**Background**

A machine-hire firm wants a glazing robot with a vacuum lifter: a walk-behind vehicle that picks up a pane, carries it across a building site and holds it in its opening while two fitters fix it. The hirers change every week. The machines travel by trailer, get knocked about and are hosed down between hires. About 120 are needed a year.

**Goals**

- Carry 415 kg close in, 215 kg at full reach, and 200 kg with the pane held out to either side.
- At full reach, bring the pane at least 1.35 m ahead of the vehicle's foremost point.
- With 215 kg, hold an upright pane with its middle 3.0 m above the floor, or lay it flat against a ceiling at 3.4 m.
- Set any edge of the pane downward, and move it at least 80 mm sideways with the wheels standing still.
- Let one person drive and steer it on foot, at 4 km/h or more, and up short 10% ramps without a pane.
- Work a shift indoors without exhaust or mains lead, and recharge overnight from 230 V.

**Constraints**

- With the parts that grip the pane taken off, it passes an opening 950 mm wide.
- It weighs no more than 1,000 kg without a pane, and can be lashed down front and rear.
- It stands safely on a level floor with each rated load.
- Lifting follows EN 13155: if one vacuum reserve fails, what remains holds twice the rated load. For upright glass, take a friction of 0.5.
- Rain, cement dust and grit are normal.
- The maker builds small site machines. It has moulders, foundries, forges, machine shops, sheet-metal and tube shops, welders, coaters and hydraulics and electronics suppliers within reach.

# The design

## Where the pane's weight acts

A 415 kg pane weighs 4.07 kN and a 215 kg pane 2.11 kN. With the boom level and the pane upright, the cups stand 0.83 m ahead of the front axle drawn in, and 1.83 m at full reach.

- Tipping, drawn in: 4.07 × 0.83 = 3.4 kN m.
- Tipping, full reach: 2.11 × 1.83 = 3.9 kN m.

Full reach therefore sets the ballast. The heavy pane drawn in sets the tilt and the smallest boom tube.

## Choices that shape the machine

| Question | Taken | Rejected, and why |
|---|---|---|
| What stops it tipping? | Steel weights at the tail | Front legs without weights: they would stand over 0.5 m ahead of the axle, where the sill or glass rack is |
| How does it gain 1 m of reach? | Two extensions of 500 mm | One of 1,000 mm: its stroke is longer than the 930 mm outer tube |
| How does the pane turn without winding up its tubes? | Stops with a loose ring between them | Two fixed 8 mm pins on a 50 mm radius: they block 18° of the turn |

## Ballast over the rear axle

Eight bolted plates and two welded ones weigh about 372 kg. They lie on average 1.17 m behind the front axle and give 4.3 kN m. With the batteries and chassis, the machine's moment is estimated at 1.25 times the load's at full reach. That margin covers standing and creeping only, so the controls hold the drive to 0.2 m/s unless the boom is drawn in and no higher than level, with the arm ahead. The signal for fast travel also runs through a switch on the outer tube, which sees the end of the hose arm only while the boom is drawn in. Without it, a failed load monitor could let the machine run at 5 km/h at full reach.

## Boom and lift

Three square tubes of 120, 100 and 80 mm, all with 6 mm walls, slide on acetal pads. The smallest is worst loaded at the middle tube's mouth: 4.07 kN × 1.0 m = 4.1 kN m, or about 110 MPa from the pane alone, against S355's yield of 355. The head's weight, shocks and fatigue must still be added.

The 55 mm lift ram gives 45 kN at 190 bar.

- **Boom level:** the arm is 350 mm, which gives 15.7 kN m. The pane takes 4.07 × 1.77 = 7.2 kN m, and with the boom's own weight the demand is estimated at 10.
- **Boom at 60°:** the arm shrinks to 215 mm. Even 415 kg at full stretch, which the load monitor forbids, would ask an estimated 40 kN of the 45.

Each telescope cylinder gives 14.5 kN in its weaker direction, 3.6 times the heavy pane's weight. Their rod ends float in the collars, so a bending boom doesn't bend the rods.

## Tilt, side shift and swing

The head tips from upright to flat overhead, and also face down. Acting directly through 146°, one cylinder would keep under a third of its best arm at the ends. It therefore works through bent levers and a link, which leave only one end weak. It pulls with 44 kN. On the shortest arm, 71 mm, that is 3.1 kN m against an estimated 2.88. This is the tightest of the hydraulic axes. Pin friction must still be added; if it eats the margin, the cylinder needs a larger bore.

Two 30 mm guide rods stand 340 mm apart. The pane's overhang loads each with 4.07 × 504 / 340 = 6.0 kN, and its weight adds 2.0 kN square to that, 6.4 kN in all. At a friction of 0.1 the carriage drags with 1.3 kN, and the shift cylinder has 11.4.

The arm swings by hand, 90° each way. A hardened 20 mm plunger locks it, and a switch tells the load monitor when it is ahead.

## Half a turn each way, then a stop

The frame turns on two tapered roller bearings and locks every 45°. A pin in the spindle pushes a loose ring round until the ring's head meets a pin in the hub plate. That allows 182° each way, so the plunger finds its hole at 180° from both sides. The ring's head is squeezed between the two pins, and its thin band only guides it.

## Four cups on two reserves

Each 430 mm cup seals on a 200 mm radius: 125,700 mm² × 0.075 MPa = 9.4 kN. Diagonal cups share a circuit, so losing one circuit leaves the pane held at opposite corners. An upright pane of 415 kg is then still held 2.3 times over, and 2.07 times at worst, leaning 27° face down. With the upper cups' taps shut it would be only 1.2 times upright, so the taps need switches that tell the load monitor. Cups of 350 mm, sealing on a 160 mm radius, would hold it only 1.5 times, short of the factor of 2. Uprights and cup holders slide, and their knobs seat in rows of holes.

## Driving and steering

A geared axle drives the front wheels, which carry most of the weight once a pane is held. Without a pane the ballast rests mainly on the rear pair, so the front wheels' grip on a ramp must be tried. The rear pair stands close together on one kingpin and turns 90° each way with the tiller.

A 10% ramp with 3% rolling drag asks 920 × 9.81 × 0.13 × 0.205 = 241 N m. The axle gives 180 N m continuously and 520 for short climbs.

## Pieces and how they are made

At 120 machines a year, cut plate and turned tube can do without casting patterns. Only the curved hood needs a forming tool.

| Pieces | Material | Process | What it asks of the shape |
|---|---|---|---|
| Chassis plates, lugs, nose plates, collars | S355, mostly 8 to 25 mm | Laser, weld | Pin and journal seats finished after welding |
| Mast, boom, frame bars | S355 hollow section | Saw, drill | Stock sizes that nest or sleeve |
| Covers and bands | S235, 2 and 3 mm | Laser, bend | Flat facets |
| Weights | S235, 40 and 45 mm | Flame-cut | Plain outlines, a hole for the hoist's hook |
| Bearing housings, pin bosses | S355 thick tube | Turn | Seats bored after welding |
| Kingpin, rear axle, spindle | 42CrMo4 | Turn | Run-out grooves at the threads |
| Boom, ram, bracket and swing pins; guide rods | Hardened shaft steel | Turn, grind, chrome | One diameter each, with flats where a keeper holds |
| Wear pads | Acetal | Laser from sheet | Picked by thickness for 0.2 mm of play |
| Hood | ASA, 3 mm | Vacuum-form | Leaning sides, one pull direction |

Bought in are the wheels, drive axle, cylinders, power pack, valves, batteries, vacuum units, cups, tiller head and pendant.

## Power, hoses and leads

Two 12 V, 95 Ah batteries feed the drive and the pump through a 250 A fuse. The control supply branches off ahead of that fuse, so the vacuum and its alarm outlast a blown one. Stop buttons cut the drives and leave the vacuum on.

The head's hoses loop round the boom's tail. The loop rolls forward half as far as the nose, 500 mm for the full 1,000. Coiled tubes feed the cups.

## Building and servicing it

1. Weld and coat the chassis, then fit steering, axles and wheels.
2. Fit ram, valves, batteries and electrics, then the hood.
3. Fit vacuum units, weights, covers and tiller.
4. Pin the outer tube to the mast. Nest the two inner sections on a bench and slide them in. The mouth pads go in after the section that they carry, and the nuts of the telescope rods last.
5. Add tilt linkage, carriage, arm and cup frame.

Bushes press out. Hood and covers come off with screws.

## Check against the brief

| Target | Result | Verdict |
|---|---|---|
| 415 kg close in | Tilt 2.88 of 3.1 kN m, lift 10 of 15.7 kN m | To be tested |
| 215 kg at full reach, standing safely | Tipping margin estimated at 1.25 | To be tested |
| 200 kg at either side | Boom drawn in, no higher than level; cups at most 0.06 m outside the wheels' line, 1.96 × 0.06 = 0.12 kN m sideways | To be tested |
| Reach 1.35 m | 1.53 m ahead of the lashing eyes | Met |
| Upright pane 3.0 m, ceiling 3.4 m | 3.38 m and 3.76 m | Met |
| Any edge down; 80 mm sideways | 364°; 100 mm | Met |
| One person, 4 km/h | 5 km/h; steering force not yet measured | Speed met, steering to be tested |
| 10% ramp | Above the continuous torque, with little weight on the driven wheels | To be tested |
| One shift, overnight charge | 95 Ah, 15 A charger | To be tested |
| 950 mm opening | 860 mm over the front tyres | Met |
| 1,000 kg | Estimated at about 920 kg | To be weighed |
| Lashing front and rear | Two eyes on the bumper, two on the bulkhead's rear face | Places met, strength to be worked out |
| EN 13155, one reserve lost | Square to the pane 4.6; upright 2 × 9.4 × 0.5 / 4.07 = 2.3; leaning 2.07 | Met with four cups at −0.75 bar; alarm point and tap switches open |
| Rain and dust | Sealed boxes and bearings, but the rear wheels' plain 6205 must become 6205-2RS | To be tested |

Weak spots:

- At full reach the rear wheels lift at an estimated 0.10 g, so safety depends on the creep limit. The switch on the outer tube blocks fast travel while the boom is out, even if the load monitor fails. With the boom drawn in but raised, or the arm aside, only the load monitor holds the drive back. That stays open: the fast signal must also run through switches for boom height and arm.
- With 415 kg drawn in, 5 km/h is allowed. The braking that lifts the rear wheels there must be worked out, and the brake set below it.
- The crossbar is 1,250 mm over its plugs. For a narrow door the frame must come off its four screws.
- The mass of 920 kg is an estimate, only 8% under the limit. All pieces must be summed before release, and the first machine must be weighed.

design.py (build123d, millimetres) builds the pieces and their assembly, and ends with product, the parts list, where each made piece names the folder of its shop programs. Its other words: bodies: what moves as one, the first standing still; joins: how the copies of a body hold; joints: a tree, each at 0 in the pose drawn; stops: copies that meet at the end of a range; loops: pins that close a linkage; followers: pushed along until they touch; rolls: how it runs on the floor; springs: their two ends; cables: drawn only; order: each copy with the way it comes from, and how far; show: about six seconds of the product at work; along: threaded on before the wire is fixed; pushed: stays until it is moved on; carries: the load of its use; yearly: how many are made in a year; spec: the ratings, loads, sizes and flows of such a product; drives: what moves each axis; tools: tool points with their payload. Part 1 of 5:

FILE: design.py
"""Winlet 400 TL glazing robot. Origin on the floor under the front axle, +x to the rear, -y its left side."""

import math
from bisect import bisect
from functools import cache

from build123d import *


# Wheels
WHEEL_R, TYRE_W, RIM_R, TREAD_BLOCKS = 205, 160, 116, 36
WHEELBASE, FRONT_TRACK, REAR_TRACK = 1130, 700, 230
DISC_OFFSET, DISC_T, HUB_D, HUB_FLANGE_D, HUB_FLANGE_T = 10, 4, 62, 128, 12
WHEEL_BOLTS, WHEEL_PCD = 5, 100
AXLE_TUBE_D, AXLE_BOLTS = 50, [(x, z) for x in (-50, 50) for z in (-13, 19)]
MOTOR_AT, AXLE_SHIM, AXLE_FLANGE = (20, 120), 2, (132, 60)  # shims are picked from 1 to 3 thick

# Chassis
PLATE, HEAVY, THICK, WELD_GAP = 8, 12, 15, 0.15
HALF, RAIL_FRONT, RAIL_BOTTOM = 252, -244, 175
SILL_Z, SILL_SLOPE = 248, 4.5
FLOOR_FRONT, FLOOR_TOP, FLOOR_T = 95, 184, 6
CROSS_X, CROSS_TOP = 532, 284
BAND_X, BULKHEAD_X, BAND_T, BAND_SCREWS_Z = 722, 770, 3, (345, 495)
BODY_X = BULKHEAD_X + PLATE
SHELF_Z, SHELF_REAR, SHELF_HALF = 428, 1295, 243
DECK_Z, DECK_REAR, DECK_HALF = 785, 1368, 110
TAIL_X, TAIL_KNEE_Z, TAIL_T = 1406, 530, 4
BUMPER_HALF, BUMPER_Z, BUMPER_H, EYE_Y, EYE_SPAN, EYE_D, EYE_OUT = 330, 168, 92, 150, 50, 12, 32
REAR_EYES_Z = 220
LEAN, SHOULDER = 3, [(226, 660), (172, 760)]
CREASE_Z, COVER_T, COVER_LIP = 600, 2, 78
COVER_TABS_X, COVER_SCREWS_Z, TAB_T = (830, 1250), (448, 472), 6
DECK_SCREWS = [(x, y) for y in (-92, 92) for x in (805, 1075, 1330)]
STOP_X, GAUGES_X = 1030, (905, 960)
INLET_AT, INLET_SCREWS = (-200, 360), [(-9.5, 12), (9.5, -12)]  # D-size panel flange in the bulkhead
# Covers and studs leave room for plates that are each 1.7 over their thickness, and coated
WEIGHT_FRONT, WEIGHT_T, WEIGHT_TOPS, WEIGHT_STUDS, STUD_L = 925, 40, (766, 732, 648), [(1000, 520), (1300, 520)], 470
TAIL_WEIGHT_FRONT, TAIL_WEIGHT_T, HOOK_HOLE, WASHER_T = 1174, 45, 55, 2.5

# Hood, along its sloping sill: x, half width, height of the crease, height and half width of the roof
HOOD_WALL, HOOD_REAR, HOOD_SLOT_X, HOOD_SLOT_W, HOOD_SLOT_R = 3, 786, 565, 124, 30
HOOD_GAP, NOSE_SCREW_X, NOSE_WASHER = 1, -249.5, (6.4, 18, 1.6)
NOSE_TAB = (18, 19.1, 8)  # its width, and its reach below and above the screw
HOOD_ROWS = [(-256, 204, -36, -22, 120), (-246, 220, 4, 28, 122), (-232, 233, 32, 70, 124), (-212, 242, 58, 101, 126), (-185, 245, 88, 127, 127),
             (-141, 245, 130, 158, 128), (-87, 245, 162, 190, 129), (-27, 245, 177, 220, 130), (20, 245, 179, 241, 130), (70, 245, 176, 261, 130),
             (125, 245, 188, 283, 131), (186, 245, 209, 307, 132), (303, 245, 249, 351, 135), (457, 245, 286, 398, 142), (610, 245, 302, 432, 151),
             (700, 245, 303, 445, 156), (800, 245, 300, 449, 158)]

# What the hood and the covers hide
BATTERY, BATTERY_X, POST_Y = (175, 330, 220), (227.5, 404.5), 138
BRIDGE_T, BRIDGE_HALF, BRIDGE_FOOT, BRIDGE_GAP, FOAM_T = 5, 112, 33, 4, 6
BRIDGE_SCREWS = [(x, y) for x in (120, 512) for y in (-70, 70)]
BOX, BOX_X, BOX_WALL, BOX_EARS = (120, 180, 52), 410, 3, [(x, y) for x in (-67, 67) for y in (-60, 60)]
BOARD, BOARD_T, BOARD_Z = (100, 150), 1.6, 9
BOARD_HOLES = [(x, y) for x in (-45, 45) for y in (-70, -32, 32, 70)]
LID_SCREWS = [(x, y) for x in (-54, 54) for y in (-84, 84)]
CHARGER_X, CHARGER_FEET = 245, [(x, y) for x in (-45, 45) for y in (-98, 98)]
FOOT_T, EAR_T, SENSOR_FOOT_T = 4, 3, 5
PACK_AT, PACK_FEET = (628, -155), [(x, y) for x in (-63, 63) for y in (-63, 63)]
VALVES_AT, VALVES_FEET = (655, 152), [(x, y) for x in (-96, 96) for y in (-25, 25)]
VALVE_SECTIONS = (-68, -34, 0, 34, 68)  # lift, telescope 1, telescope 2, head, and the inlet
CONTROLLER_AT, CONTROLLER_FEET = (-148, 530), [(x, y) for x in (-52, 52) for y in (-80, 80)]
CONTACTORS_AT, FUSES_AT, SWITCHGEAR_FEET = [(110, 480), (185, 480)], [(148, 590), (195, 590)], [(0, -42), (0, 42)]
EARTH_AT, LUG_T, LUG_L = (-170, 660), 0.8, 22
CABLE_HOLES, CABLE_HOLE_D = [(-105, 700), (105, 700)], 50
TANK_AT, TANK_H, TANK_FEET = (852, 122), 240, [(-58, 0), (58, 0)]
PUMP_AT, PUMP_FEET = (852, 198), [(-60, 0), (60, 0)]

# Steering and tiller
TAPER = (40, 68, 19)  # tapered roller bearing 32008
BALL = (25, 52, 15)  # ball bearing 6205
HOUSING_D, HOUSING_BORE, SEAL_D, SEAL_T = 80, 60, 50, 8
KINGPIN_D, KINGPIN_FOOT, KINGPIN_END_D, UPPER_BEARING_Z = 56, 175, 30, 750
TILLER_HUB_D, TILLER_HUB_Z, TILLER_KEY, KEY_SEAT = 50, (782, 814), (8, 7, 22), 4  # parallel key to DIN 6885
AXLE_D, HUB_BEARINGS_Y, HUB_ENDS_Y, HUB_CAP_L = 32, (42, 130), (40, 156), 20
AXLE_COLLAR = (38, 10)
TILLER_Z, TILLER_HINGE, TILLER_LEAN, TILLER_FOLD, TILLER_STOP_AT, TILLER_REST_AT = 792, (160, 845), 18, 50, 16, 58
STEERING_STOP, DECK_GLANDS = 44, [(1062, -28), (1062, 28)]  # for the leads of tiller and pendant
STEM, STEM_ENDS, HEAD_SCREW_AT, FORK_Y, FORK_T = (60, 30, 3), (-25, 285), 262, 19, 6
STEM_BOSS_D, STEM_BUSH = 22, (12, 14, 15)
# The spring on the right side stands the tiller up: 7.8 N m upright and 10.3 folded, against 2.4 and 7.8 of its weight
SPRING_WIRE, SPRING_D, SPRING_COILS, SPRING_STRETCH = 3.6, 24, 24, 28
POST_D, POST_L, POST_GROOVE, FORK_POST, STEM_POST = 10, 28, (7, 4, 23), (-30, 14), (-15, 150)  # groove: diameter, width, place
# Tiller head, along the stem: height, front, back, half width
HEAD_ROWS = [(238, -38, 38, 25), (275, -57, 40, 35), (345, -62, 34, 43), (410, -67, 22, 48), (462, -74, 30, 52), (503, -64, 36, 48)]
HEAD_SPLIT, THUMB_AT, THUMB_Y, THUMB_T = 10, (-26, 460), 46, 20

# Mast and boom. The boom's own x runs from the pivot to its tail, its z is square to that
PIVOT, MAST_LEAN, MAST, MAST_WALL, MAST_ENDS = (940, 1237), 16, 100, 6, (-700, -62)
ISOLATOR_AT, ISOLATOR_SCREWS, ISOLATOR_HOLE = -150, (-27, 27), 40
HAND_HOLE = 50  # a socket reaches the isolator's studs through it
PENDANT_AT, MAGNET, MAGNETS_AT = -285, (50, 6), (-4, -57)
GUARD_X, GUARD_Z, GUARD_SCREWS = 790, (988, 1026, 1112), [(-30, -255), (-30, -215)]
BOOM_DROOP, LIFT_RANGE, BOOM_Z, BOOM_WALL = 21.5, (-25, 60), 105, 6
TUBES = [(120, -760, 170), (100, -820, 160), (80, -990, 150)]  # size, front, rear
COLLARS_X, COLLAR_RING, STROKE = (-770, -830, -880), 12, 500
COLLARS_T = (25, 25, THICK)  # the outer and the middle tube end inside their collars, and are welded there as well as behind
TELESCOPE_Y, TELESCOPE_Z, COLLAR_HOLE = 100, (35, -35), 35.5
# A rod's nut clamps a sleeve between two washers, so that its end floats 5 each way in the collar
ROD_WASHER, ROD_SLEEVE, ROD_END_PLAY = (21, 50, 6), (21, 25), 1.5  # the play is more than rolled plate runs over size (EN 10029)
ROD_SLEEVES_L = [t + ROD_END_PLAY for t in COLLARS_T[1:]]
# Pads span the flat of the tube that they carry. They are stocked from 3.2 to 4.4 thick, and picked for 0.2 of play.
# Two acetal keys of 27, lower than the thinnest pad, take its drag: threaded plugs at a mouth, headed dowels at a tail
PAD_L, PAD_WIDTHS, PAD_T, PAD_PINS = 100, (74, 54), 3.8, (-12, 28)
PAD_KEY, PAD_PLUG_D, DOWEL_SEAT, KEY_SHANK = (27, 3.1), 30, 22, 5.5
PLUG_JAM = 0.2  # a plug can have no head, so its thread is cut this much full and locks as a nylon insert does
MOUTH_PADS_X, TAIL_PADS_X = (-708, -768), (108, 98)
TAIL_SCREWS, TAIL_CAP_T = [(152, 85), (152, 140)], 3  # screws in the outer tube end 1 short of its inside
WIRE_SENSOR_AT, BOOM_SENSOR_AT, SENSOR_FEET = (-25, 140), (85, 110), [(-34, 0), (34, 0)]
WIRE_AT = (74, 89)  # the draw wire, from the boom's axis
RAM_FOOT, RAM_HEAD, RAM_D, RAM_BORE, RAM_ROD, RAM_TOP, PISTON = (600, 320), (-352, 0), 65, 55, 35, 642, 30
LUG_SCREW, KEEPER_L, KEEPER_ANGLE, KEEPER_T, PIN_FLATS = (-161, -3), 58, 25, 6, 18
ARM_Y, ARM_T, ARM_SCREWS_Z = 88, 8, (85, 125)
CLAMPS_AT, CLAMP_ANGLE, CLAMP_H, CLAMP_SCREWS = [(-659, 107), (-378, 160)], 10, 42, (-20, 20)
ANCHOR_AT, ANCHOR_ANGLE = (-580, -4), -12  # the clamp that holds the head's loom under the outer tube
BOOM_SWITCH_AT, BOOM_SWITCH_GAP = (-385, 177), 4  # it sees the hose arm's end only with the boom drawn in
SELECTOR_AT, SELECTOR, SELECTOR_SCREWS = (-812, 110), (76, 112, 44), [(0, -38), (0, 38)]
JUNCTION_AT, JUNCTION, JUNCTION_SCREWS, JUNCTION_GLANDS = (-944, 122), (76, 54, 34), (-25, 25), (-27, -9, 9, 27)
SPLITTER_AT, SPLITTER_SCREWS, SPLITTER_PORTS = (-935, 63), (-20, 20), (8, 22)

# Pins run in wrapped bushes: bore, outside
PIN, BIG_PIN, PIN_PLAY, BUSH_L, BIG_BUSH_L, EYE_BUSH_L = (25, 28), (30, 34), 0.08, 25, 30, 20
BUSH_OVERSIZE, SEAT_UNDERSIZE, BALL_UNDERSIZE = 0.06, 0.05, 0.02  # bushes grip in H7 seats, tapered cups in P7 seats, ball bearings in M7 seats
TUBE_PLAY = 2  # for what runs between plates that are welded to a tube's sides
CAP_D, CAP_T, BOSS_D, MAST_BOSS_D, LEVER_SEAT = 40, 7, 40, 50, 20

# Tilt linkage, on the boom
NOSE_T, TILT_PIN, LEVER_PIN, TRUNNION = 10, (-1147, 90), (-1015, 92), (-665, 315)
TRUNNION_D, TRUNNION_T, TRUNNION_SEAT, TRUNNION_SLOT, SLOT_ANGLE = 80, 15, 38, 25.5, 60
TRUNNION_SCREWS = [(30, SLOT_ANGLE + 45 + 90 * k) for k in range(4)]  # radius, angle
TILT_D, TILT_BORE, TILT_ROD = 70, 60, 25
LEVER_L, LEVER_ANGLE, LEVER_Y, LINK_Y, TILT_RANGE = 293, 101.5, 51, 25, (-124, 22)

# Head, from the tilt pin
CHEEK_Y, CHEEK_X, CHEEK_TOP, BACK_T = 120, (-152, -72), 422, 6
LINK_PIN, GUIDE_X, GUIDES_Z, SHIFT = (-100, 215), -115, (48, 388), 50
CARRIAGE_W, CARRIAGE_BOSS_D = 120, 46
SHIFT_Z, SHIFT_FEET = 140, (46, -24)  # the cylinder lies between the guide rods, its ports under the lower one
SHIFT_SCREWS = [(side * SHIFT_FEET[0], z + SHIFT_FEET[1]) for z in (0, SHIFT_Z) for side in (-1, 1)]
MANIFOLD_Z, MANIFOLD_SCREWS, COUPLINGS_Y, HEAD_SENSOR_AT, HEAD_GLAND_Z = 45, (-42, 42), (-18, 18), (92, 335), 255
SWING_X, HUB_Z, ARM, ARM_WALL, ARM_ENDS, THRUST_T = -215, 240, 100, 4, (-237, -32), 1.5
TURN_LOCK_R, TURN_STOPS, LOCK_D, LOCK_PLAY, LOCK_LIFT = 80, 8, 10, 0.3, 10
# With 200 kg at the side and the head tipped right over, the swing's plunger takes 22 kN: 185 MPa of bending, 110 MPa in the ear
SWING_LOCK_R, SWING_LOCK_D, SWING_LOCK_LIFT, SWITCH_R = 42, 20, 12, 90
LOCK_WALL = 5  # from a plunger's pin to its thread
HUB_PLATE_T, HUB_NOSE, HUB_L, HUB_REAR_SEAT = 10, 4, 120, 31
SPINDLE_FLANGE_D, SPINDLE_SCREWS, INDEX_D, INDEX_T = 112, [(y, z) for y in (-20, 20) for z in (-41, 41)], 192, 10
# The frame turns half a turn each way, and a little more so that the plunger finds its hole; its coiled tubes can't be wound up.
# A pin in the spindle's flange carries the head of a loose ring along, until that lies between it and one of two pins in the hub plate
TURN_RANGE, STOP_PIN, STOP_PIN_SEAT, SPINDLE_PIN_R = 182, (8, 16), 7.98, 50
RING_D, RING_T, RING_PLAY, RING_HEAD_R, RING_HEAD_D = 90, 5, 0.6, 60, 35

# Cup frame
BAR, BAR_WALL, SLEEVE, SLEEVE_WALL, SLEEVE_L = 50, 3, 60, 4, 135
CROSSBAR_L, UPRIGHT_Y, UPRIGHT_L, END_SCREW = 1240, 390, 655, 20
END_HEAD_R, KNOBS_MEET = 4.9, 150.9  # a sleeve stops on the end screw's head; the lower left one on its upright's knob
HOLDERS_Z, KNOB_AT, KNOB_BITE, WELD_NUT_H, CUP_RISE = (526, -495), 45, 0.04, 8, 12
DOG, DOG_HOLE, DOG_PITCH, DOG_STEPS, CUP_STEPS = (7, 4), 7.5, 55, range(-4, 3), 8  # the knobs' points seat in rows of holes
FORK_X, FORK_H, FORK_W, CUP_FORK_T, CUP_PIN_X, CUP_LUG = -42, 104, 40, 5, -72, 30
CUP_D, CUP_BACK, CUP_FACE, CUP_PORT = 430, -17, -34, -95

PITCH = {3: 0.5, 4: 0.7, 5: 0.8, 6: 1, 8: 1.25, 10: 1.5, 12: 1.75}
FINE, RELIEF = 1.5, (4, 1.2)  # pitch of the fine threads; width and depth of their run-out
UP = (Align.CENTER, Align.CENTER, Align.MIN)
DOWN = (Align.CENTER, Align.CENTER, Align.MAX)


def sin(angle):
    return math.sin(math.radians(angle))


def cos(angle):
    return math.cos(math.radians(angle))


def tan(angle):
    return math.tan(math.radians(angle))


def polar(length, angle):
    return length * cos(angle), length * sin(angle)


def on(point, normal):
    """A place whose z points along the normal."""
    return Location(Plane(point, z_dir=normal))


def spot(place, x=0, y=0, z=0):
    return (place * Pos(x, y, z)).position


def aimed(start, end):
    """A place at start whose x points to end, and whose y stays across the machine."""
    return Pos(start) * Rot(0, -math.degrees(math.atan2(end.Z - start.Z, end.X - start.X)), 0)


def side_y(z):
    """Half width of the body's leaning side."""
    return HALF - (z - BAND_Z) * tan(LEAN)


SIDE, FLIP, CROSS = Rot(90, 0, 0), Rot(180, 0, 0), Location(Plane.YZ)
BAND_Z = SILL_Z + BAND_X * tan(SILL_SLOPE)
SECTION = [(side_y(CREASE_Z), CREASE_Z), *SHOULDER, (DECK_HALF, DECK_Z + COVER_T)]
AXLE_FACE = HALF - PLATE - AXLE_SHIM
SPINE_Y, SHELF_TOP, BRIDGE_Z = MAST / 2 + WELD_GAP, SHELF_Z + PLATE, FLOOR_TOP + BATTERY[2] + BRIDGE_GAP + BRIDGE_T
HOOD = Pos(0, 0, SILL_Z + 0.1) * Rot(0, -SILL_SLOPE, 0)
MAST_AXIS = Pos(PIVOT[0], 0, PIVOT[1]) * Rot(0, MAST_LEAN, 0)
BOOM = Pos(PIVOT[0], 0, PIVOT[1]) * Rot(0, -BOOM_DROOP, 0)
BOOM_AXIS = BOOM * Pos(0, 0, BOOM_Z)
TILLER = Pos(WHEELBASE + TILLER_HINGE[0], 0, TILLER_HINGE[1]) * Rot(0, TILLER_LEAN, 0)
TILT_AT, LEVER_AT, TRUNNION_AT, RAM_HEAD_AT = (spot(BOOM, x, 0, z) for x, z in (TILT_PIN, LEVER_PIN, TRUNNION, RAM_HEAD))
RAM_FOOT_AT = Vector(RAM_FOOT[0], 0, RAM_FOOT[1])
LEVER = Pos(LEVER_AT) * Rot(0, 90 - LEVER_ANGLE, 0)
HEAD = Pos(TILT_AT)
KNEE_AT, LINK_AT = spot(LEVER, z=LEVER_L), spot(HEAD, LINK_PIN[0], 0, LINK_PIN[1])
LINK_L, RAM_L, TILT_L = (KNEE_AT - LINK_AT).length, (RAM_HEAD_AT - RAM_FOOT_AT).length, (KNEE_AT - TRUNNION_AT).length
CARRIAGE_X = GUIDE_X - CARRIAGE_BOSS_D / 2 - THICK
SWING = HEAD * Pos(SWING_X, 0, HUB_Z)
LUGS_Z = (-ARM / 2 - HEAVY - THRUST_T - THICK, ARM / 2 + HEAVY + 1)
HUB = SWING * Pos(ARM_ENDS[0] - HUB_PLATE_T - HUB_NOSE, 0, 0) * CROSS
SPINDLE_FACE = -2 - HEAVY
FRAME = Pos(spot(HUB, z=SPINDLE_FACE - INDEX_T - BAR / 2))
TURN_LOCK_AT = polar(TURN_LOCK_R, 180 + 180 / TURN_STOPS)
SLEEVE_PLAY = (SLEEVE - BAR) / 2 - SLEEVE_WALL
SLEEVE_CORNER = SLEEVE / 2 * math.sqrt(2) - 2 * SLEEVE_WALL * (math.sqrt(2) - 1)
BAR_CORNER = BAR / 2 * math.sqrt(2) - 2 * BAR_WALL * (math.sqrt(2) - 1)
KNOB_TIP = BAR_CORNER - SLEEVE_PLAY * math.sqrt(2) - KNOB_BITE
REST_SLOPE = 90 - TILLER_LEAN - TILLER_FOLD
REST_H = TILLER_HINGE[1] - TILLER_Z - HEAVY + TILLER_REST_AT * tan(REST_SLOPE) - STEM[0] / 2 / cos(REST_SLOPE)


def ram_length(boom_angle):
    x, z = polar(RAM_HEAD[0], -boom_angle)
    return math.dist((PIVOT[0] + x, PIVOT[1] + z), RAM_FOOT)


def tilt_length(tilt):
    """Trunnion to rod eye, with the head tipped back by so many degrees."""
    link = spot(HEAD * Rot(0, tilt, 0), LINK_PIN[0], 0, LINK_PIN[1]) - LEVER_AT
    opening = math.degrees(math.acos((LEVER_L**2 + link.length**2 - LINK_L**2) / (2 * LEVER_L * link.length)))
    x, z = polar(LEVER_L, math.degrees(math.atan2(link.Z, link.X)) - opening)
    return (LEVER_AT + Vector(x, 0, z) - TRUNNION_AT).length


RAM_TRAVEL = [ram_length(angle) - RAM_L for angle in LIFT_RANGE]
TILT_TRAVEL = [tilt_length(angle) - TILT_L for angle in reversed(TILT_RANGE)]

# At each end of the turn the two pins stand opposite each other across the ring's head, so that the ring itself takes no load
HEAD_TO_PIN = (RING_HEAD_D + STOP_PIN[0]) / 2
PLATE_PIN_R = math.sqrt(2 * (RING_HEAD_R**2 + HEAD_TO_PIN**2) - SPINDLE_PIN_R**2)


def beside_head(radius):
    """Degrees from the middle of the ring's head to a pin on this radius that touches it."""
    return math.degrees(math.acos((radius**2 + RING_HEAD_R**2 - HEAD_TO_PIN**2) / (2 * radius * RING_HEAD_R)))


RING_TRAVEL = TURN_RANGE - 180 + beside_head(SPINDLE_PIN_R)
PLATE_PINS = [polar(PLATE_PIN_R, 270 + side * (RING_TRAVEL + beside_head(PLATE_PIN_R))) for side in (-1, 1)]


# ---------------------------------------------------------------- outlines and cutters


def closed(runs):
    """A face from (start, middle, end) arcs or (point,) corners, with lines between them."""
    edges = []
    for run, following in zip(runs, runs[1:] + runs[:1]):
        if len(run) == 3:
            edges.append(Edge.make_three_point_arc(*run))
        if (run[-1] - following[0]).length > 1e-6:
            edges.append(Edge.make_line(run[-1], following[0]))
    face = Face(Wire(edges))
    return face if face.normal_at().Z > 0 else -face


def outline(*corners):
    """A polygon of (x, y) corners; a third number rounds that corner, or chamfers it if negative."""
    points, runs = [Vector(c[:2]) for c in corners], []
    for k, (corner, here) in enumerate(zip(corners, points)):
        back, ahead = (points[k - 1] - here).normalized(), (points[(k + 1) % len(points)] - here).normalized()
        size, half = corner[2] if len(corner) > 2 else 0, back.get_angle(ahead) / 2
        if size > 0:
            middle = here + (back + ahead).normalized() * (size / sin(half) - size)
            runs.append((here + back * size / tan(half), middle, here + ahead * size / tan(half)))
        else:
            runs += [(here - back * size,), (here - ahead * size,)] if size else [(here,)]
    return closed(runs)


def belt(*circles):
    """The outline of a belt laid anticlockwise round (x, y, radius) circles; a negative radius is a hollow."""
    ways = []
    for (x0, y0, r0), (x1, y1, r1) in zip(circles, circles[1:] + circles[:1]):
        ways.append(math.degrees(math.atan2(y1 - y0, x1 - x0) - math.asin((r1 - r0) / math.hypot(x1 - x0, y1 - y0))) - 90)
    runs = []
    for k, (x, y, r) in enumerate(circles):
        turn = (ways[k] - ways[k - 1]) % 360 - (360 if r < 0 else 0)
        runs.append(tuple(Vector(x, y) + Vector(polar(r, ways[k - 1] + turn * part)) for part in ((0, 0.5, 1) if r else (0,))))
    return closed(runs)


def profile(*corners):
    """Half the section of a round piece: (radius, z) corners as for outline."""
    return Plane.XZ * outline(*corners)


def inset(points, depth):
    """An open polyline moved to its left."""
    points = [Vector(p) for p in points]
    lefts = [Vector(a.Y - b.Y, b.X - a.X).normalized() for a, b in zip(points, points[1:])]
    return [tuple(p + (a + b) * depth / (1 + a.dot(b)))[:2] for p, a, b in zip(points, lefts[:1] + lefts, lefts + lefts[-1:])]


def folded(plane, stations, thickness, radius):
    """Bent sheet. A station is (u, v, from, to): a corner of its section in the plane, and how far it reaches along
    the plane's normal there. The metal lies to the left of the way through them."""
    points, across = [Vector(s[:2]) for s in stations], Vector(0, 0, 1)
    ways = [(b - a).normalized() for a, b in zip(points, points[1:])]
    turns = [0, *(round(math.degrees(math.atan2(a.cross(b).Z, a.dot(b))), 6) for a, b in zip(ways, ways[1:])), 0]
    arms = [radius + thickness if turn > 0 else -radius for turn in turns]
    backs = [abs(arm * tan(turn / 2)) for arm, turn in zip(arms, turns)]
    solids = []
    for k, way in enumerate(ways):
        left, start, end = across.cross(way) * thickness, points[k] + way * backs[k], points[k + 1] - way * backs[k + 1]
        (a, b), (c, d) = ([p + across * reach for reach in s[2:]] for p, s in ((start, stations[k]), (end, stations[k + 1])))
        solids.append(Solid.extrude(Face(Wire.make_polygon([a, b, d, c])), left))
        if turn := turns[k + 1]:
            hinge = Axis(end + left.normalized() * arms[k + 1], across * turn)
            solids.append(Solid.revolve(Face(Wire.make_polygon([c, d, d + left, c + left])), abs(turn), hinge))
    return plane * solids[0].fuse(*solids[1:], tol=1e-4).clean()


@cache
def tapped(d, depth):
    """A blind tapped hole down from z = 0, with the tap drill's run-on and point."""
    core, run = (d - PITCH[d]) / 2, depth + 3 * PITCH[d]
    return Solid.revolve(profile((0, 0), (d / 2, 0), (d / 2, -depth), (core, -depth), (core, -run), (0, -run - core / tan(59))), 360, Axis.Z)


def rod(d, *points):
    """A pipe or bar bent through the points, at a radius of one and a half diameters."""
    path = Wire.make_polygon(points, close=False)
    bends = [v for v in path.vertices() if min((Vector(v) - Vector(p)).length for p in (points[0], points[-1])) > 1e-6]
    path = path.fillet_2d(1.5 * d, bends) if bends else path
    return Solid.sweep(Face(Wire.make_circle(d / 2, Plane(path @ 0, z_dir=path % 0))), path)


def square_tube(size, wall, start, end, plane=Plane.XY):
    """Cold-formed hollow section to EN 10219."""
    with BuildPart() as tube:
        with BuildSketch(plane.offset(start)):
            RectangleRounded(size, size, 2 * wall)
            RectangleRounded(size - 2 * wall, size - 2 * wall, wall, mode=Mode.SUBTRACT)
        extrude(amount=end - start)
    return tube.part


def ring(bore, outside, length):
    with BuildPart() as part:
        Cylinder(outside / 2, length, align=UP)
        Hole(bore / 2)
    return part.part


def boss(outside, seat, length, seat_depth):
    """Thick tube, bored at each end for a bush that stops on the step."""
    a, b, end = seat / 2 - 0.5, seat / 2, length / 2
    with BuildPart() as part:
        revolve(profile((outside / 2, -end), (outside / 2, end), (b, end, -0.5), (b, end - seat_depth), (a, end - seat_depth),
                        (a, seat_depth - end), (b, seat_depth - end), (b, -end, -0.5)))
    return part.part


def pin(d, length, tang=0):
    """Ground and chromed pin with a lead-in and an M8 hole at each end. A tang with two flats stands in its keeper."""
    r, top = (d - PIN_PLAY) / 2, length / 2 + tang
    with BuildPart() as part:
        revolve(profile((0, -length / 2), (r, -length / 2, -1), (r, top, -1), (0, top)))
        if tang:
            with Locations(*[(0, side * (PIN_FLATS + d) / 2, length / 2) for side in (-1, 1)]):
                Box(d, d, tang, align=UP, mode=Mode.SUBTRACT)
        with Locations(Pos(0, 0, top), FLIP * Pos(0, 0, length / 2)):
            add(tapped(8, 16), mode=Mode.SUBTRACT)
    return part.part


def bearing_housing(length, far_seat):
    """A seal and a tapered bearing go in at z = 0, a second bearing at the far end."""
    seat, bore, near = (TAPER[1] - SEAT_UNDERSIZE) / 2, HOUSING_BORE / 2, SEAL_T + TAPER[2]
    with BuildPart() as part:
        revolve(profile((HOUSING_D / 2, 0, -1), (HOUSING_D / 2, length, -1), (seat, length, -1), (seat, length - far_seat), (bore, length - far_seat),
                        (bore, near), (seat, near), (seat, 0, -1)))
    return part.part


def footed(width, length, feet, hole=6.6, thickness=FOOT_T):
    """The foot plate of a bought unit."""
    with BuildPart() as part:
        with BuildSketch():
            RectangleRounded(width, length, 3.5)
            with Locations(*feet):
                Circle(hole / 2, mode=Mode.SUBTRACT)
        extrude(amount=thickness)
    return part.part


# ---------------------------------------------------------------- chassis


def make_rail():
    slot = AXLE_TUBE_D + 1
    with BuildPart() as rail:
        with BuildSketch():
            add(outline((RAIL_FRONT, RAIL_BOTTOM), (BODY_X, RAIL_BOTTOM, 10), (BODY_X, BAND_Z), (BAND_X, BAND_Z), (RAIL_FRONT, SILL_Z + RAIL_FRONT * tan(SILL_SLOPE))))
            with Locations((0, WHEEL_R - slot)):
                SlotCenterToCenter(2 * slot, slot, rotation=90, mode=Mode.SUBTRACT)
        extrude(amount=PLATE)
        with Locations(*[(x, WHEEL_R + z) for x, z in AXLE_BOLTS]):
            Hole(5.5)
    return rail.part


def make_axle_shim():
    slot = AXLE_TUBE_D + 1
    with BuildPart() as shim:
        with BuildSketch():
            with Locations((0, 3)):
                RectangleRounded(*AXLE_FLANGE, 3)
            with Locations((0, -slot)):
                SlotCenterToCenter(2 * slot, slot, rotation=90, mode=Mode.SUBTRACT)
        extrude(amount=AXLE_SHIM)
        with Locations(*AXLE_BOLTS):
            Hole(5.5)
    return shim.part


def make_floor():
    with BuildPart() as floor:
        with BuildSketch():
            with Locations(((FLOOR_FRONT + BULKHEAD_X) / 2, 0)):
                Rectangle(BULKHEAD_X - FLOOR_FRONT, 2 * (HALF - PLATE))
        extrude(amount=FLOOR_T)
        with Locations(*BRIDGE_SCREWS):
            Hole(3)
        for at, feet in ((PACK_AT, PACK_FEET), (VALVES_AT, VALVES_FEET)):
            with Locations(at), Locations(*feet):
                Hole(3)
    return floor.part


def make_front_plate():
    top = SILL_Z + (RAIL_FRONT - PLATE) * tan(SILL_SLOPE)
    with BuildPart() as plate:
        extrude(outline((-HALF, RAIL_BOTTOM - 10, 5), (HALF, RAIL_BOTTOM - 10, 5), (HALF, top), (-HALF, top)), PLATE)
    return plate.part


def make_bumper():
    with BuildPart() as bumper:
        with BuildSketch():
            RectangleRounded(2 * BUMPER_HALF, BUMPER_H, 12)
            with GridLocations(2 * EYE_Y, EYE_SPAN, 2, 2):
                Circle(EYE_D / 2 + WELD_GAP, mode=Mode.SUBTRACT)
        extrude(amount=PLATE)
    return bumper.part


def make_lashing_eye():
    with BuildPart() as eye:
        add(rod(EYE_D, (PLATE - 1, -EYE_SPAN / 2, 0), (-EYE_OUT, -EYE_SPAN / 2, 0), (-EYE_OUT, EYE_SPAN / 2, 0), (PLATE - 1, EYE_SPAN / 2, 0)))
    return eye.part


def make_cross_member():
    y = HALF - PLATE
    with BuildPart() as member:
        extrude(outline((-y, FLOOR_TOP, -8), (y, FLOOR_TOP, -8), (y, CROSS_TOP), (-y, CROSS_TOP)), HEAVY)
    return member.part


def make_battery_stop():
    with BuildPart() as stop:
        Box(300, 10, 10, align=UP)
    return stop.part


def make_bulkhead():
    rim = inset([(HALF, BAND_Z), *SECTION], BAND_T)
    (y0, z0), (y1, z1), top = *rim[-2:], DECK_Z - PLATE
    half = [(HALF - PLATE, FLOOR_TOP - FLOOR_T), (HALF - PLATE, BAND_Z + 1), (rim[0][0] - 0.1, BAND_Z + 1), *((y, z, BAND_T) for y, z in rim[1:-1]),
            (y0 + (y1 - y0) * (top - z0) / (z1 - z0), top), (SPINE_Y + PLATE + 0.2, top), (SPINE_Y + PLATE + 0.2, SHELF_TOP)]
    with BuildPart() as bulkhead:
        extrude(outline(*half, *((-y, *rest) for y, *rest in reversed(half))), PLATE)
        with Locations(*CABLE_HOLES):
            Hole(CABLE_HOLE_D / 2)
        with Locations(CONTROLLER_AT), Locations(*CONTROLLER_FEET):
            Hole(3)
        with Locations(*CONTACTORS_AT, *FUSES_AT), Locations(*SWITCHGEAR_FEET):
            Hole(3)
        with Locations(EARTH_AT):
            Hole(4)
        with Locations(INLET_AT):
            Hole(12)
            with Locations(*INLET_SCREWS):
                Hole(1.5)
        with Locations((0, REAR_EYES_Z)), GridLocations(2 * EYE_Y, EYE_SPAN, 2, 2):
            Hole(EYE_D / 2 + WELD_GAP)
    return bulkhead.part


def make_spine_plate():  # carries the ram's foot and the mast
    front, top, rear = CROSS_X + HEAVY, DECK_Z - PLATE, TAIL_X - TAIL_T
    with BuildPart() as spine:
        with BuildSketch():
            add(outline((front, FLOOR_TOP, -8), (BULKHEAD_X, FLOOR_TOP, -8), (BULKHEAD_X, SHELF_TOP), (SHELF_REAR - 2, SHELF_TOP), (rear, TAIL_KNEE_Z + 6), (rear, top - 22),
                        (DECK_REAR - 4, top), (BULKHEAD_X, top), (712, 580, 100), (690, 365, 40), (front, 365, 30)))
            with Locations((955, 690)):
                RectangleRounded(190, 90, 25, mode=Mode.SUBTRACT)
        extrude(amount=PLATE)
        with Locations(RAM_FOOT):
            Hole(PIN[0] / 2)
            with Locations((KEEPER_L, 0)):
                Hole(4)
        with Locations(*WEIGHT_STUDS):
            Hole(7)
    return spine.part


def make_shelf():
    with BuildPart() as shelf:
        extrude(outline((BODY_X, -SHELF_HALF), (SHELF_REAR - 4, -SHELF_HALF, 4), (SHELF_REAR - 4, SHELF_HALF, 4), (BODY_X, SHELF_HALF)), PLATE)
        with Locations((WHEELBASE, 0)):
            Hole(HOUSING_D / 2 + WELD_GAP)
        for (x, y), feet in ((TANK_AT, TANK_FEET), (PUMP_AT, PUMP_FEET)):
            with Locations((x, -y), (x, y)), Locations(*feet):
                Hole(3)
    return shelf.part


def make_deck():
    slot, y = PIVOT[0] - (PIVOT[1] - DECK_Z) * tan(MAST_LEAN) + MAST / 2 / cos(MAST_LEAN) + 0.2, MAST / 2 + 0.3
    with BuildPart() as deck:
        extrude(outline((BAND_X, -DECK_HALF), (DECK_REAR - 3, -DECK_HALF), (DECK_REAR - 3, DECK_HALF), (BAND_X, DECK_HALF), (BAND_X, y), (slot, y, 4), (slot, -y, 4), (BAND_X, -y)), PLATE)
        with Locations((WHEELBASE, 0)):
            Hole(HOUSING_D / 2 + WELD_GAP)
        with Locations(*DECK_SCREWS):
            Hole(3)
        with Locations((STOP_X, 0)):
            Hole(11)
        with Locations(*[(x, 0) for x in GAUGES_X]):
            Hole(5)
        with Locations(*DECK_GLANDS):
            Hole(6)
    return deck.part


def make_tail_panel():
    halves = [(side_y(z) - COVER_T - 0.6, z) for z in (SHELF_Z, TAIL_KNEE_Z, CREASE_Z)] + [(SHOULDER[0][0] - 3, SHOULDER[0][1]), (SHOULDER[1][0] - 10, SHOULDER[1][1]), (DECK_HALF - 4, DECK_Z - 0.5)]
    stations = [(x, z, -y, y) for x, (y, z) in zip((SHELF_REAR, TAIL_X, TAIL_X, TAIL_X, TAIL_X, DECK_REAR), halves)]
    with BuildPart() as panel:
        add(folded(Plane.XZ, stations, TAIL_T, 5))
    return panel.part


def side_screw(x, z, side):
    """A place on the leaning side of the body."""
    return Location(Plane((x, side * side_y(z), z), (-side, 0, 0), (0, side * cos(LEAN), sin(LEAN))))


def make_band():
    half = (BODY_X - BAND_X) / 2
    with BuildPart() as band:
        add(folded(Plane.YZ, [(y, z, -half, half) for y, z in [(side_y(BAND_Z + 0.2), BAND_Z + 0.2), *SECTION[:-1], (DECK_HALF + 1.5, DECK_Z + 1.3)]], BAND_T, BAND_T))
        with Locations(*[side_screw(0, z, 1) for z in BAND_SCREWS_Z]):
            Hole(3.3, BAND_T)
    return band.part


def make_cover_tab():
    with BuildPart() as tab:
        extrude(outline((-15, SHELF_TOP + 0.4), (15, SHELF_TOP + 0.4), (15, COVER_SCREWS_Z[1] + 13, 6), (-15, COVER_SCREWS_Z[1] + 13, 6)).moved(Pos(0, -COVER_SCREWS_Z[0])), TAB_T)
        with Locations((0, 0), (0, (COVER_SCREWS_Z[1] - COVER_SCREWS_Z[0]) / cos(LEAN))):
            Hole(3)
    return tab.part


def make_right_cover():
    section = [(side_y(SHELF_Z), SHELF_Z), (side_y(TAIL_KNEE_Z), TAIL_KNEE_Z), *SECTION, (COVER_LIP, DECK_Z + COVER_T)]
    ends = (SHELF_REAR, TAIL_X, TAIL_X, TAIL_X, TAIL_X, DECK_REAR, DECK_REAR)
    with BuildPart() as cover:
        add(folded(Plane.YZ, [(y, z, BODY_X + 1, x) for (y, z), x in zip(section, ends)], COVER_T, COVER_T))
        with Locations(*[side_screw(x, z, 1) for x in COVER_TABS_X for z in COVER_SCREWS_Z], *[(x, y, DECK_Z + COVER_T) for x, y in DECK_SCREWS if y > 0]):
            Hole(3.5, COVER_T)
    return cover.part


def make_left_cover():
    with BuildPart() as cover:
        add(make_right_cover())
        mirror(about=Plane.XZ, mode=Mode.REPLACE)
    return cover.part


def weight(top, front=WEIGHT_FRONT, thickness=WEIGHT_T):
    """Counterweights: with 215 kg at full reach the machine's moment about the front axle is 1.25 times the load's."""
    rear = TAIL_X - 8
    with BuildPart() as slab:
        extrude(outline((front, SHELF_TOP, 8), (SHELF_REAR - 6, SHELF_TOP), (rear, TAIL_KNEE_Z + 8), (rear, top, -14), (front, top, 8)), thickness)
        with Locations(*[(x, z) for x, z in WEIGHT_STUDS if x > front]):
            Hole(8)
        with Locations(((front + rear) / 2, top - 1.5 * HOOK_HOLE)):  # for the hoist's hook
            Hole(HOOK_HOLE / 2)
    return slab.part


def make_tall_weight():
    return weight(WEIGHT_TOPS[0])


def make_middle_weight():
    return weight(WEIGHT_TOPS[1])


def make_low_weight():
    return weight(WEIGHT_TOPS[2])


def make_tail_weight():  # one on the inside of each spine plate
    return weight(WEIGHT_TOPS[0], TAIL_WEIGHT_FRONT, TAIL_WEIGHT_T)


def make_battery_bridge():
    front, rear, top = BATTERY_X[0] - BATTERY[0] / 2 - 3, BATTERY_X[1] + BATTERY[0] / 2 + 3, BRIDGE_Z - BRIDGE_T
    section = [(front - BRIDGE_FOOT, FLOOR_TOP), (front, FLOOR_TOP), (front, top), (rear, top), (rear, FLOOR_TOP), (rear + BRIDGE_FOOT, FLOOR_TOP)]
    with BuildPart() as bridge:
        add(folded(Plane.XZ, [(x, z, -BRIDGE_HALF, BRIDGE_HALF) for x, z in section], BRIDGE_T, BRIDGE_T))
        with Locations(*[(x, y, FLOOR_TOP + BRIDGE_T) for x, y in BRIDGE_SCREWS]):
            Hole(3.3, BRIDGE_T)
        for x, feet in ((BOX_X, BOX_EARS), (CHARGER_X, CHARGER_FEET)):
            with Locations((x, 0, BRIDGE_Z)), Locations(*feet):
                Hole(2.5, BRIDGE_T)
    return bridge.part


# ---------------------------------------------------------------- hood


def hood_row(x):
    """The hood's sizes at any x, on a smooth curve through its rows."""
    k = min(max(bisect([row[0] for row in HOOD_ROWS], x) - 1, 0), len(HOOD_ROWS) - 2)

    def rate(i, column):
        a, b, c = HOOD_ROWS[max(i - 1, 0)], HOOD_ROWS[i], HOOD_ROWS[min(i + 1, len(HOOD_ROWS) - 1)]
        p, q = ((v[column] - u[column]) / (v[0] - u[0]) for u, v in ((a, b if a is not b else c), (b if b is not c else a, c)))
        return 2 * p * q / (p + q) if p * q > 0 else 0

    a, b = HOOD_ROWS[k : k + 2]
    step = b[0] - a[0]
    t = (x - a[0]) / step
    return [(1 - t) ** 2 * ((1 + 2 * t) * a[c] + t * step * rate(k, c)) + t * t * ((3 - 2 * t) * b[c] + (t - 1) * step * rate(k + 1, c)) for c in range(1, 5)]


@cache
def hood_spans(x):
    """The inside across x as nine parabolas: side, crease, shoulder, roof edge, roof, and the same again on the left."""
    half, crease_z, roof_z, roof_y = hood_row(x)
    foot, crease = (Vector(half - z * tan(LEAN), z) for z in (-70, crease_z))
    edge, crown = Vector(roof_y, roof_z), Vector(0, roof_z + 12)
    belly = (crease + edge) / 2 + Vector(edge.Y - crease.Y, crease.X - edge.X) * 0.1
    a, b, c, d = crease + (foot - crease).normalized() * 12, crease + (belly - crease) * 0.16, edge + (belly - edge) * 0.3, edge + (crown - edge) * 0.2
    right = [(foot, (foot + a) / 2, a), (a, crease, b), (b, belly, c), (c, edge, d)]
    left = [tuple(Vector(-p.X, p.Y) for p in reversed(span)) for span in reversed(right)]
    return [*right, (d, crown, left[0][0]), *left]


def hood_point(x, span, t, wall):
    """A point of the inside, moved out across x so far that the wall is even."""
    def inside(x):
        a, b, c = hood_spans(x)[span]
        return a * (1 - t) ** 2 + b * 2 * t * (1 - t) + c * t * t, ((b - a) * (1 - t) + (c - b) * t).normalized()

    point, way = inside(x)
    out = Vector(way.Y, -way.X)
    point += out * max((inside(x + wall * sin(lean))[0] - point).dot(out) + wall * cos(lean) for lean in range(0, 90, 10))
    return Vector(x, point.X, point.Y)


@cache
def hood_body(wall):
    first, last = HOOD_ROWS[0][0], HOOD_ROWS[-1][0] - 2
    sections = []
    for k in range(41):
        x = first + (last - first) * (0.04 * k / 40 + 0.96 * (k / 40) ** 2)
        spans = [[hood_point(x, span, t / 4, wall) for t in range(5)] for span in range(9)]
        spans = [points[:-1] + following[:1] for points, following in zip(spans, spans[1:])] + spans[-1:]
        sections.append(Wire([*(Edge.make_spline(points, parameters=range(5)) for points in spans), Edge.make_line(spans[-1][-1], spans[0][0])]))
    return Solid.make_loft(sections)


def hood_screw(z, side):
    """Where a screw of the band meets the hood's inside, on the hood."""
    place = HOOD.inverse() * side_screw((BAND_X + BODY_X) / 2, z, side)
    at = place.position
    return place * Pos(0, 0, (HOOD_ROWS[-1][1] - at.Z * tan(LEAN) - abs(at.Y)) * cos(LEAN))


def hood_nose():
    """Where the screw in the middle of the nose meets the hood's inside, on the hood; x runs across, y down the slope."""
    a, b = (hood_point(NOSE_SCREW_X + dx, 4, 0.5, 0) for dx in (-0.5, 0.5))
    return Location(Plane((a + b) / 2, (0, 1, 0), (b - a).cross(Vector(0, 1, 0))))


def make_nose_tab():
    width, below, above = NOSE_TAB
    with BuildPart() as tab:
        extrude(outline((-width / 2, -above, 6), (width / 2, -above, 6), (width / 2, below), (-width / 2, below)), TAB_T)
        Hole(3)
    return tab.part


def make_hood():
    with BuildPart() as hood:
        add(hood_body(HOOD_WALL))
        add(hood_body(0), mode=Mode.SUBTRACT)
        split(bisect_by=Plane.XY)
        split(bisect_by=Plane.YZ.offset(HOOD_REAR), keep=Keep.BOTTOM)
        split(bisect_by=Plane(HOOD.inverse() * Pos(BULKHEAD_X - HOOD_GAP, 0, 0) * CROSS), keep=Keep.BOTTOM)  # its lower corners follow the bulkhead
        with BuildSketch(Plane.XY.offset(350)):  # the ram and the mast rise through the roof
            with Locations((HOOD_SLOT_X + 150, 0)):
                RectangleRounded(300, HOOD_SLOT_W, HOOD_SLOT_R)
        extrude(amount=200, mode=Mode.SUBTRACT)
        with Locations(*[hood_screw(z, side) for side in (-1, 1) for z in BAND_SCREWS_Z]):
            Cylinder(4.5, 10, mode=Mode.SUBTRACT)
        with Locations(hood_nose()):
            Cylinder(3.5, 10, mode=Mode.SUBTRACT)
    return hood.part


# ---------------------------------------------------------------- mast


def make_mast():
    with BuildPart() as mast:
        add(square_tube(MAST, MAST_WALL, *MAST_ENDS))
        with Locations(Pos(0, -MAST / 2, ISOLATOR_AT) * SIDE):
            Hole(ISOLATOR_HOLE / 2, MAST_WALL)
            with Locations(*[(x, 0) for x in ISOLATOR_SCREWS]):
                Hole(2.5, MAST_WALL)
        with Locations(Pos(0, MAST / 2, ISOLATOR_AT) * SIDE):
            Hole(HAND_HOLE / 2, MAST_WALL)
        with Locations(*[Pos(x, 0, z) * SIDE for x, z in GUARD_SCREWS]):
            Hole(2.5)
    return mast.part


def make_mast_cap():
    with BuildPart() as cap:
        with BuildSketch():
            RectangleRounded(MAST + 4, MAST + 4, 8)
        extrude(amount=HEAVY)
    return cap.part


def make_mast_ear():
    foot = MAST_ENDS[1] + HEAVY
    with BuildPart() as ear:
        extrude(belt((-45, foot, 0), (45, foot, 0), (0, 0, 40)), THICK)
        Hole(MAST_BOSS_D / 2 + WELD_GAP)
    return ear.part


def make_mast_boss():
    return boss(MAST_BOSS_D, BIG_PIN[1], TUBES[0][0] - TUBE_PLAY, BIG_BUSH_L)


def make_hose_guard():
    y, (low, knee, top) = MAST / 2 + BAND_T, GUARD_Z
    half = [(GUARD_X + 70, y, low, top), (GUARD_X + 30, y, low, top), (GUARD_X, y, knee, top)]
    with BuildPart() as guard:
        add(folded(Plane.XY, half + [(x, -y, *rest) for x, y, *rest in reversed(half)], BAND_T, BAND_T))
        with Locations(*[MAST_AXIS * Pos(x, 0, z) * SIDE for x, z in GUARD_SCREWS]):
            Hole(2.75)
    return guard.part


# ---------------------------------------------------------------- steering and tiller


def make_steering_housing():
    return bearing_housing(DECK_Z - SHELF_Z, DECK_Z - UPPER_BEARING_Z)


def relief(r, z):
    """Corners of the run-out groove under a fine thread that starts at z."""
    width, depth = RELIEF
    return (r, z - width), (r - depth, z - width), (r - depth, z), (r, z)


KINGPIN_THREAD = (UPPER_BEARING_Z + TAPER[2], TILLER_HUB_Z[0])
KEY_PLACE = Location(Plane((0, KINGPIN_END_D / 2 - KEY_SEAT, sum(TILLER_HUB_Z) / 2), (0, 0, 1), (0, 1, 0)))


def make_tiller_key():
    width, height, length = TILLER_KEY
    with BuildPart() as key:
        with BuildSketch():
            SlotOverall(length, width)
        extrude(amount=height)
    return key.part

def make_kingpin():
    r, end, seat, shoulder, top = TAPER[0] / 2, (KINGPIN_END_D - 0.03) / 2, SHELF_Z + SEAL_T, TILLER_HUB_Z[0], TILLER_HUB_Z[1] - 0.5
    with BuildPart() as kingpin:
        revolve(profile((0, KINGPIN_FOOT), (KINGPIN_D / 2, KINGPIN_FOOT, -2), (KINGPIN_D / 2, SHELF_Z - 6, -1), (SEAL_D / 2, SHELF_Z - 6), (SEAL_D / 2, seat, -1), (r, seat),
                        *relief(r, KINGPIN_THREAD[0]), (r, shoulder, -1.2), (end, shoulder), (end, top, -1), (0, top)))
        with Locations(KEY_PLACE):
            add(make_tiller_key(), mode=Mode.SUBTRACT)
        with Locations((0, 0, top)):
            add(tapped(8, 16), mode=Mode.SUBTRACT)
        with Locations(Pos(0, 0, WHEEL_R) * SIDE):
            Hole(AXLE_D / 2)
    return kingpin.part


AXLE_THREAD = (HUB_BEARINGS_Y[1] + BALL[2] + 3, HUB_BEARINGS_Y[1] + BALL[2] + 26)


def make_rear_axle():
    r = BALL[0] / 2
    half = [(AXLE_D / 2 + 0.04, HUB_BEARINGS_Y[0], -1), (r, HUB_BEARINGS_Y[0]), (r, AXLE_THREAD[0] - RELIEF[0], -0.5), *relief(10, AXLE_THREAD[0])[1:], (10, AXLE_THREAD[1], -1.2), (0, AXLE_THREAD[1])]
    seat, start, end = half[0][0], KINGPIN_D / 2, KINGPIN_D / 2 + AXLE_COLLAR[1]
    collar = [(seat, start), (AXLE_COLLAR[0] / 2, start, -0.5), (AXLE_COLLAR[0] / 2, end, -0.5), (seat, end)]  # it is pressed in until this meets the kingpin
    with BuildPart() as axle:
        revolve(profile(*((r, -z, *rest) for r, z, *rest in reversed(half)), *collar, *half))
    return axle.part


def make_rear_hub():
    seat, (start, end), face = (BALL[1] - BALL_UNDERSIZE) / 2, HUB_ENDS_Y, REAR_TRACK / 2 + DISC_OFFSET
    inner, outer, r = HUB_BEARINGS_Y[0] + BALL[2], HUB_BEARINGS_Y[1], HUB_D / 2
    with BuildPart() as hub:
        revolve(profile((r, start, -1), (r, face - HUB_FLANGE_T, 3), (HUB_FLANGE_D / 2, face - HUB_FLANGE_T, -1), (HUB_FLANGE_D / 2, face, -1), (r, face), (r, end, -1),
                        (seat, end, -0.5), (seat, outer), (seat - 3, outer), (seat - 3, inner), (seat, inner), (seat, start, -0.5)))
        with Locations((0, 0, face)), PolarLocations(WHEEL_PCD / 2, WHEEL_BOLTS):
            Hole(6, HUB_FLANGE_T)
    return hub.part


def make_hub_spacer():
    return ring(BALL[0] + 1, 32, HUB_BEARINGS_Y[1] - HUB_BEARINGS_Y[0] - BALL[2])


def make_hub_cap():
    r = (BALL[1] - BALL_UNDERSIZE + 0.09) / 2
    with BuildPart() as cap:
        revolve(profile((0, HUB_CAP_L - 3), (r - 4, HUB_CAP_L - 3), (r - 4, -8), (r, -8, -0.8), (r, 0), (r + 3, 0), (r + 3, HUB_CAP_L, -4), (0, HUB_CAP_L)))
    return cap.part


def make_tiller_base():
    with BuildPart() as base:
        with BuildSketch():
            add(belt((60, 10 - STEERING_STOP, 10), (TILLER_HINGE[0] + 60, -25, 10), (TILLER_HINGE[0] + 60, 25, 10), (60, STEERING_STOP - 10, 10), (0, 0, 42)))
            Circle(TILLER_HUB_D / 2 + WELD_GAP, mode=Mode.SUBTRACT)
        extrude(amount=HEAVY)
    return base.part


KEYWAY_TO = KINGPIN_END_D / 2 - KEY_SEAT + TILLER_KEY[1] + 0.3


def make_tiller_hub():
    bore, r, length = KINGPIN_END_D / 2, TILLER_HUB_D / 2, TILLER_HUB_Z[1] - TILLER_HUB_Z[0]
    with BuildPart() as hub:
        revolve(profile((r, 0, -1), (r, length, -1), (bore, length, -0.5), (bore, 0, -0.8)))
        Box(KEYWAY_TO, TILLER_KEY[0], length, align=(Align.MIN, Align.CENTER, Align.MIN), mode=Mode.SUBTRACT)
    return hub.part


def make_steering_stop():  # the tiller's base meets it at a quarter turn each way
    with BuildPart() as stop:
        Box(HEAVY, 140, 20, align=(Align.MAX, Align.CENTER, Align.MIN))
    return stop.part


def make_tiller_fork():
    foot = TILLER_Z + HEAVY - TILLER_HINGE[1]
    with BuildPart() as fork:
        extrude(outline((-110, foot), (28, foot), (28, 20, 20), (-28, 42, 14), (-62, -12, 40), (-110, foot + 12, 4)), FORK_T)
        Hole(STEM_BUSH[0] / 2)
        with Locations(FORK_POST):
            Hole(POST_D / 2 + WELD_GAP)
    return fork.part


def make_spring_post():
    r, (d, width, z) = POST_D / 2, POST_GROOVE
    with BuildPart() as post:
        revolve(profile((0, 0), (r, 0), (r, z - width / 2), (d / 2, z - width / 2), (d / 2, z + width / 2), (r, z + width / 2), (r, POST_L, -0.5), (0, POST_L)))
    return post.part


POSTS = [Pos(TILLER.position) * on((FORK_POST[0], FORK_Y, FORK_POST[1]), (0, 1, 0)), TILLER * on((STEM_POST[0], STEM[1] / 2 - STEM[2], STEM_POST[1]), (0, 1, 0))]
HOOKS = [spot(post, z=POST_GROOVE[2]) for post in POSTS]
SPRING_L = round((HOOKS[1] - HOOKS[0]).length - POST_D - 1, 1)
SPRING = on((HOOKS[0] + HOOKS[1]) / 2, HOOKS[1] - HOOKS[0]) * Pos(0, 0, -SPRING_L / 2)


def make_tiller_spring():  # its hooks lie in the grooves of the posts
    return ring(SPRING_D - 2 * SPRING_WIRE, SPRING_D, SPRING_L)


def make_tiller_stop():  # the upright stem meets it
    with BuildPart() as stop:
        Box(PLATE, 2 * FORK_Y, 15, align=(Align.MAX, Align.CENTER, Align.MIN))
    return stop.part


def make_tiller_rest():  # the folded stem lies on it
    rise = 8 * tan(REST_SLOPE)
    with BuildPart() as rest:
        extrude(SIDE * outline((-8, 0), (8, 0), (8, REST_H + rise), (-8, REST_H - rise)), STEM[1] / 2, both=True)
    return rest.part


def make_stem_boss():
    return boss(STEM_BOSS_D, STEM_BUSH[1], 2 * FORK_Y - 1, STEM_BUSH[2])


def make_tiller_stem():
    depth, width, wall = STEM
    with BuildPart() as stem:
        with BuildSketch(Plane.XY.offset(STEM_ENDS[0])):
            RectangleRounded(depth, width, 2 * wall)
            RectangleRounded(depth - 2 * wall, width - 2 * wall, wall, mode=Mode.SUBTRACT)
        extrude(amount=STEM_ENDS[1] - STEM_ENDS[0])
        with Locations(SIDE):
            Hole(STEM_BOSS_D / 2 + 0.1)
        with Locations(on((STEM_POST[0], width / 2, STEM_POST[1]), (0, 1, 0))):
            Hole(POST_D / 2 + 0.1, wall)
        with Locations(Pos(0, 0, HEAD_SCREW_AT) * SIDE):
            Hole(3.3)
    return stem.part


# ---------------------------------------------------------------- boom


def round_tube(x, size):
    """Places on the four faces of a square tube along x."""
    return [Rot(90 * k, 0, 0) * Pos(x, 0, size / 2) for k in range(4)]


def boom_tube(stage, *pads):
    """Threaded plugs key the pads at its mouth, dowels those at its tail."""
    size, front, rear = TUBES[stage]
    with BuildPart() as tube:
        add(square_tube(size, BOOM_WALL, front, rear, Plane.YZ))
        for x, d in pads:
            with Locations(*round_tube(x, size)), Locations(*[(dx, 0) for dx in PAD_PINS]):
                Hole(d / 2, BOOM_WALL)
    return tube.part


def make_outer_tube():
    half = TUBES[0][0] / 2
    with BuildPart() as tube:
        add(boom_tube(0, (MOUTH_PADS_X[0], PAD_PLUG_D)))
        with Locations(*[on((x, side * half, z - BOOM_Z), (0, side, 0)) for side in (-1, 1) for x, z in TAIL_SCREWS],
                       *[on((x + dx, half, z - BOOM_Z), (0, 1, 0)) for x, z in (WIRE_SENSOR_AT, BOOM_SENSOR_AT) for dx, _ in SENSOR_FEET]):
            Hole(3, BOOM_WALL)
    return tube.part


def make_middle_tube():
    return boom_tube(1, (MOUTH_PADS_X[1], PAD_PLUG_D), (TAIL_PADS_X[0], DOWEL_SEAT))


def make_inner_tube():
    return boom_tube(2, (TAIL_PADS_X[1], DOWEL_SEAT))


def collar(stage, lobes, *heights):
    """The plate round the front of a boom tube; its lobes take the telescope cylinders."""
    size = TUBES[stage][0]
    with BuildPart() as plate:
        with BuildSketch():
            RectangleRounded(size + 2 * COLLAR_RING, size + 2 * COLLAR_RING, 2 * BOOM_WALL + COLLAR_RING)
            add(lobes)
            RectangleRounded(size + 2 * WELD_GAP, size + 2 * WELD_GAP, 2 * BOOM_WALL, mode=Mode.SUBTRACT)
        extrude(amount=COLLARS_T[stage])
        with Locations(*[(TELESCOPE_Y, z) for z in heights]):
            Hole(COLLAR_HOLE / 2)
    return plate.part


def make_outer_collar():
    return collar(0, outline((40, -6), (TELESCOPE_Y + 34, -2, 34), (TELESCOPE_Y + 34, 72, 34), (40, 72)), TELESCOPE_Z[0])


def make_middle_collar():
    return collar(1, outline((30, -62), (TELESCOPE_Y + 34, -72, 34), (TELESCOPE_Y + 34, 72, 34), (30, 62)), *TELESCOPE_Z)


def make_nose_collar():
    y, z = WIRE_AT
    lobes = outline((-ARM_Y, -36, 3), (-30, -52), (30, -52), (TELESCOPE_Y + 34, -74, 32), (TELESCOPE_Y + 34, -6, 28), (y + 2, 12, 20), (y + 12, z + 12, 10), (y - 16, z + 12, 10), (y - 16, 52, 6),
                    (-30, 52), (-ARM_Y, 36, 3))
    with BuildPart() as plate:
        add(collar(2, lobes, TELESCOPE_Z[1]))
        with Locations(WIRE_AT):
            Hole(3)
        with Locations(*[on((-ARM_Y, z - BOOM_Z, THICK / 2), (-1, 0, 0)) for z in ARM_SCREWS_Z]):
            add(tapped(8, 16), mode=Mode.SUBTRACT)
    return plate.part


def wear_pad(width):
    with BuildPart() as pad:
        with BuildSketch():
            RectangleRounded(PAD_L, width, 5)
            with Locations(*[(x, 0) for x in PAD_PINS]):
                Circle(PAD_KEY[0] / 2 + 0.15, mode=Mode.SUBTRACT)
        extrude(amount=PAD_T)
    return pad.part


def make_wide_pad():
    return wear_pad(PAD_WIDTHS[0])


def make_narrow_pad():
    return wear_pad(PAD_WIDTHS[1])
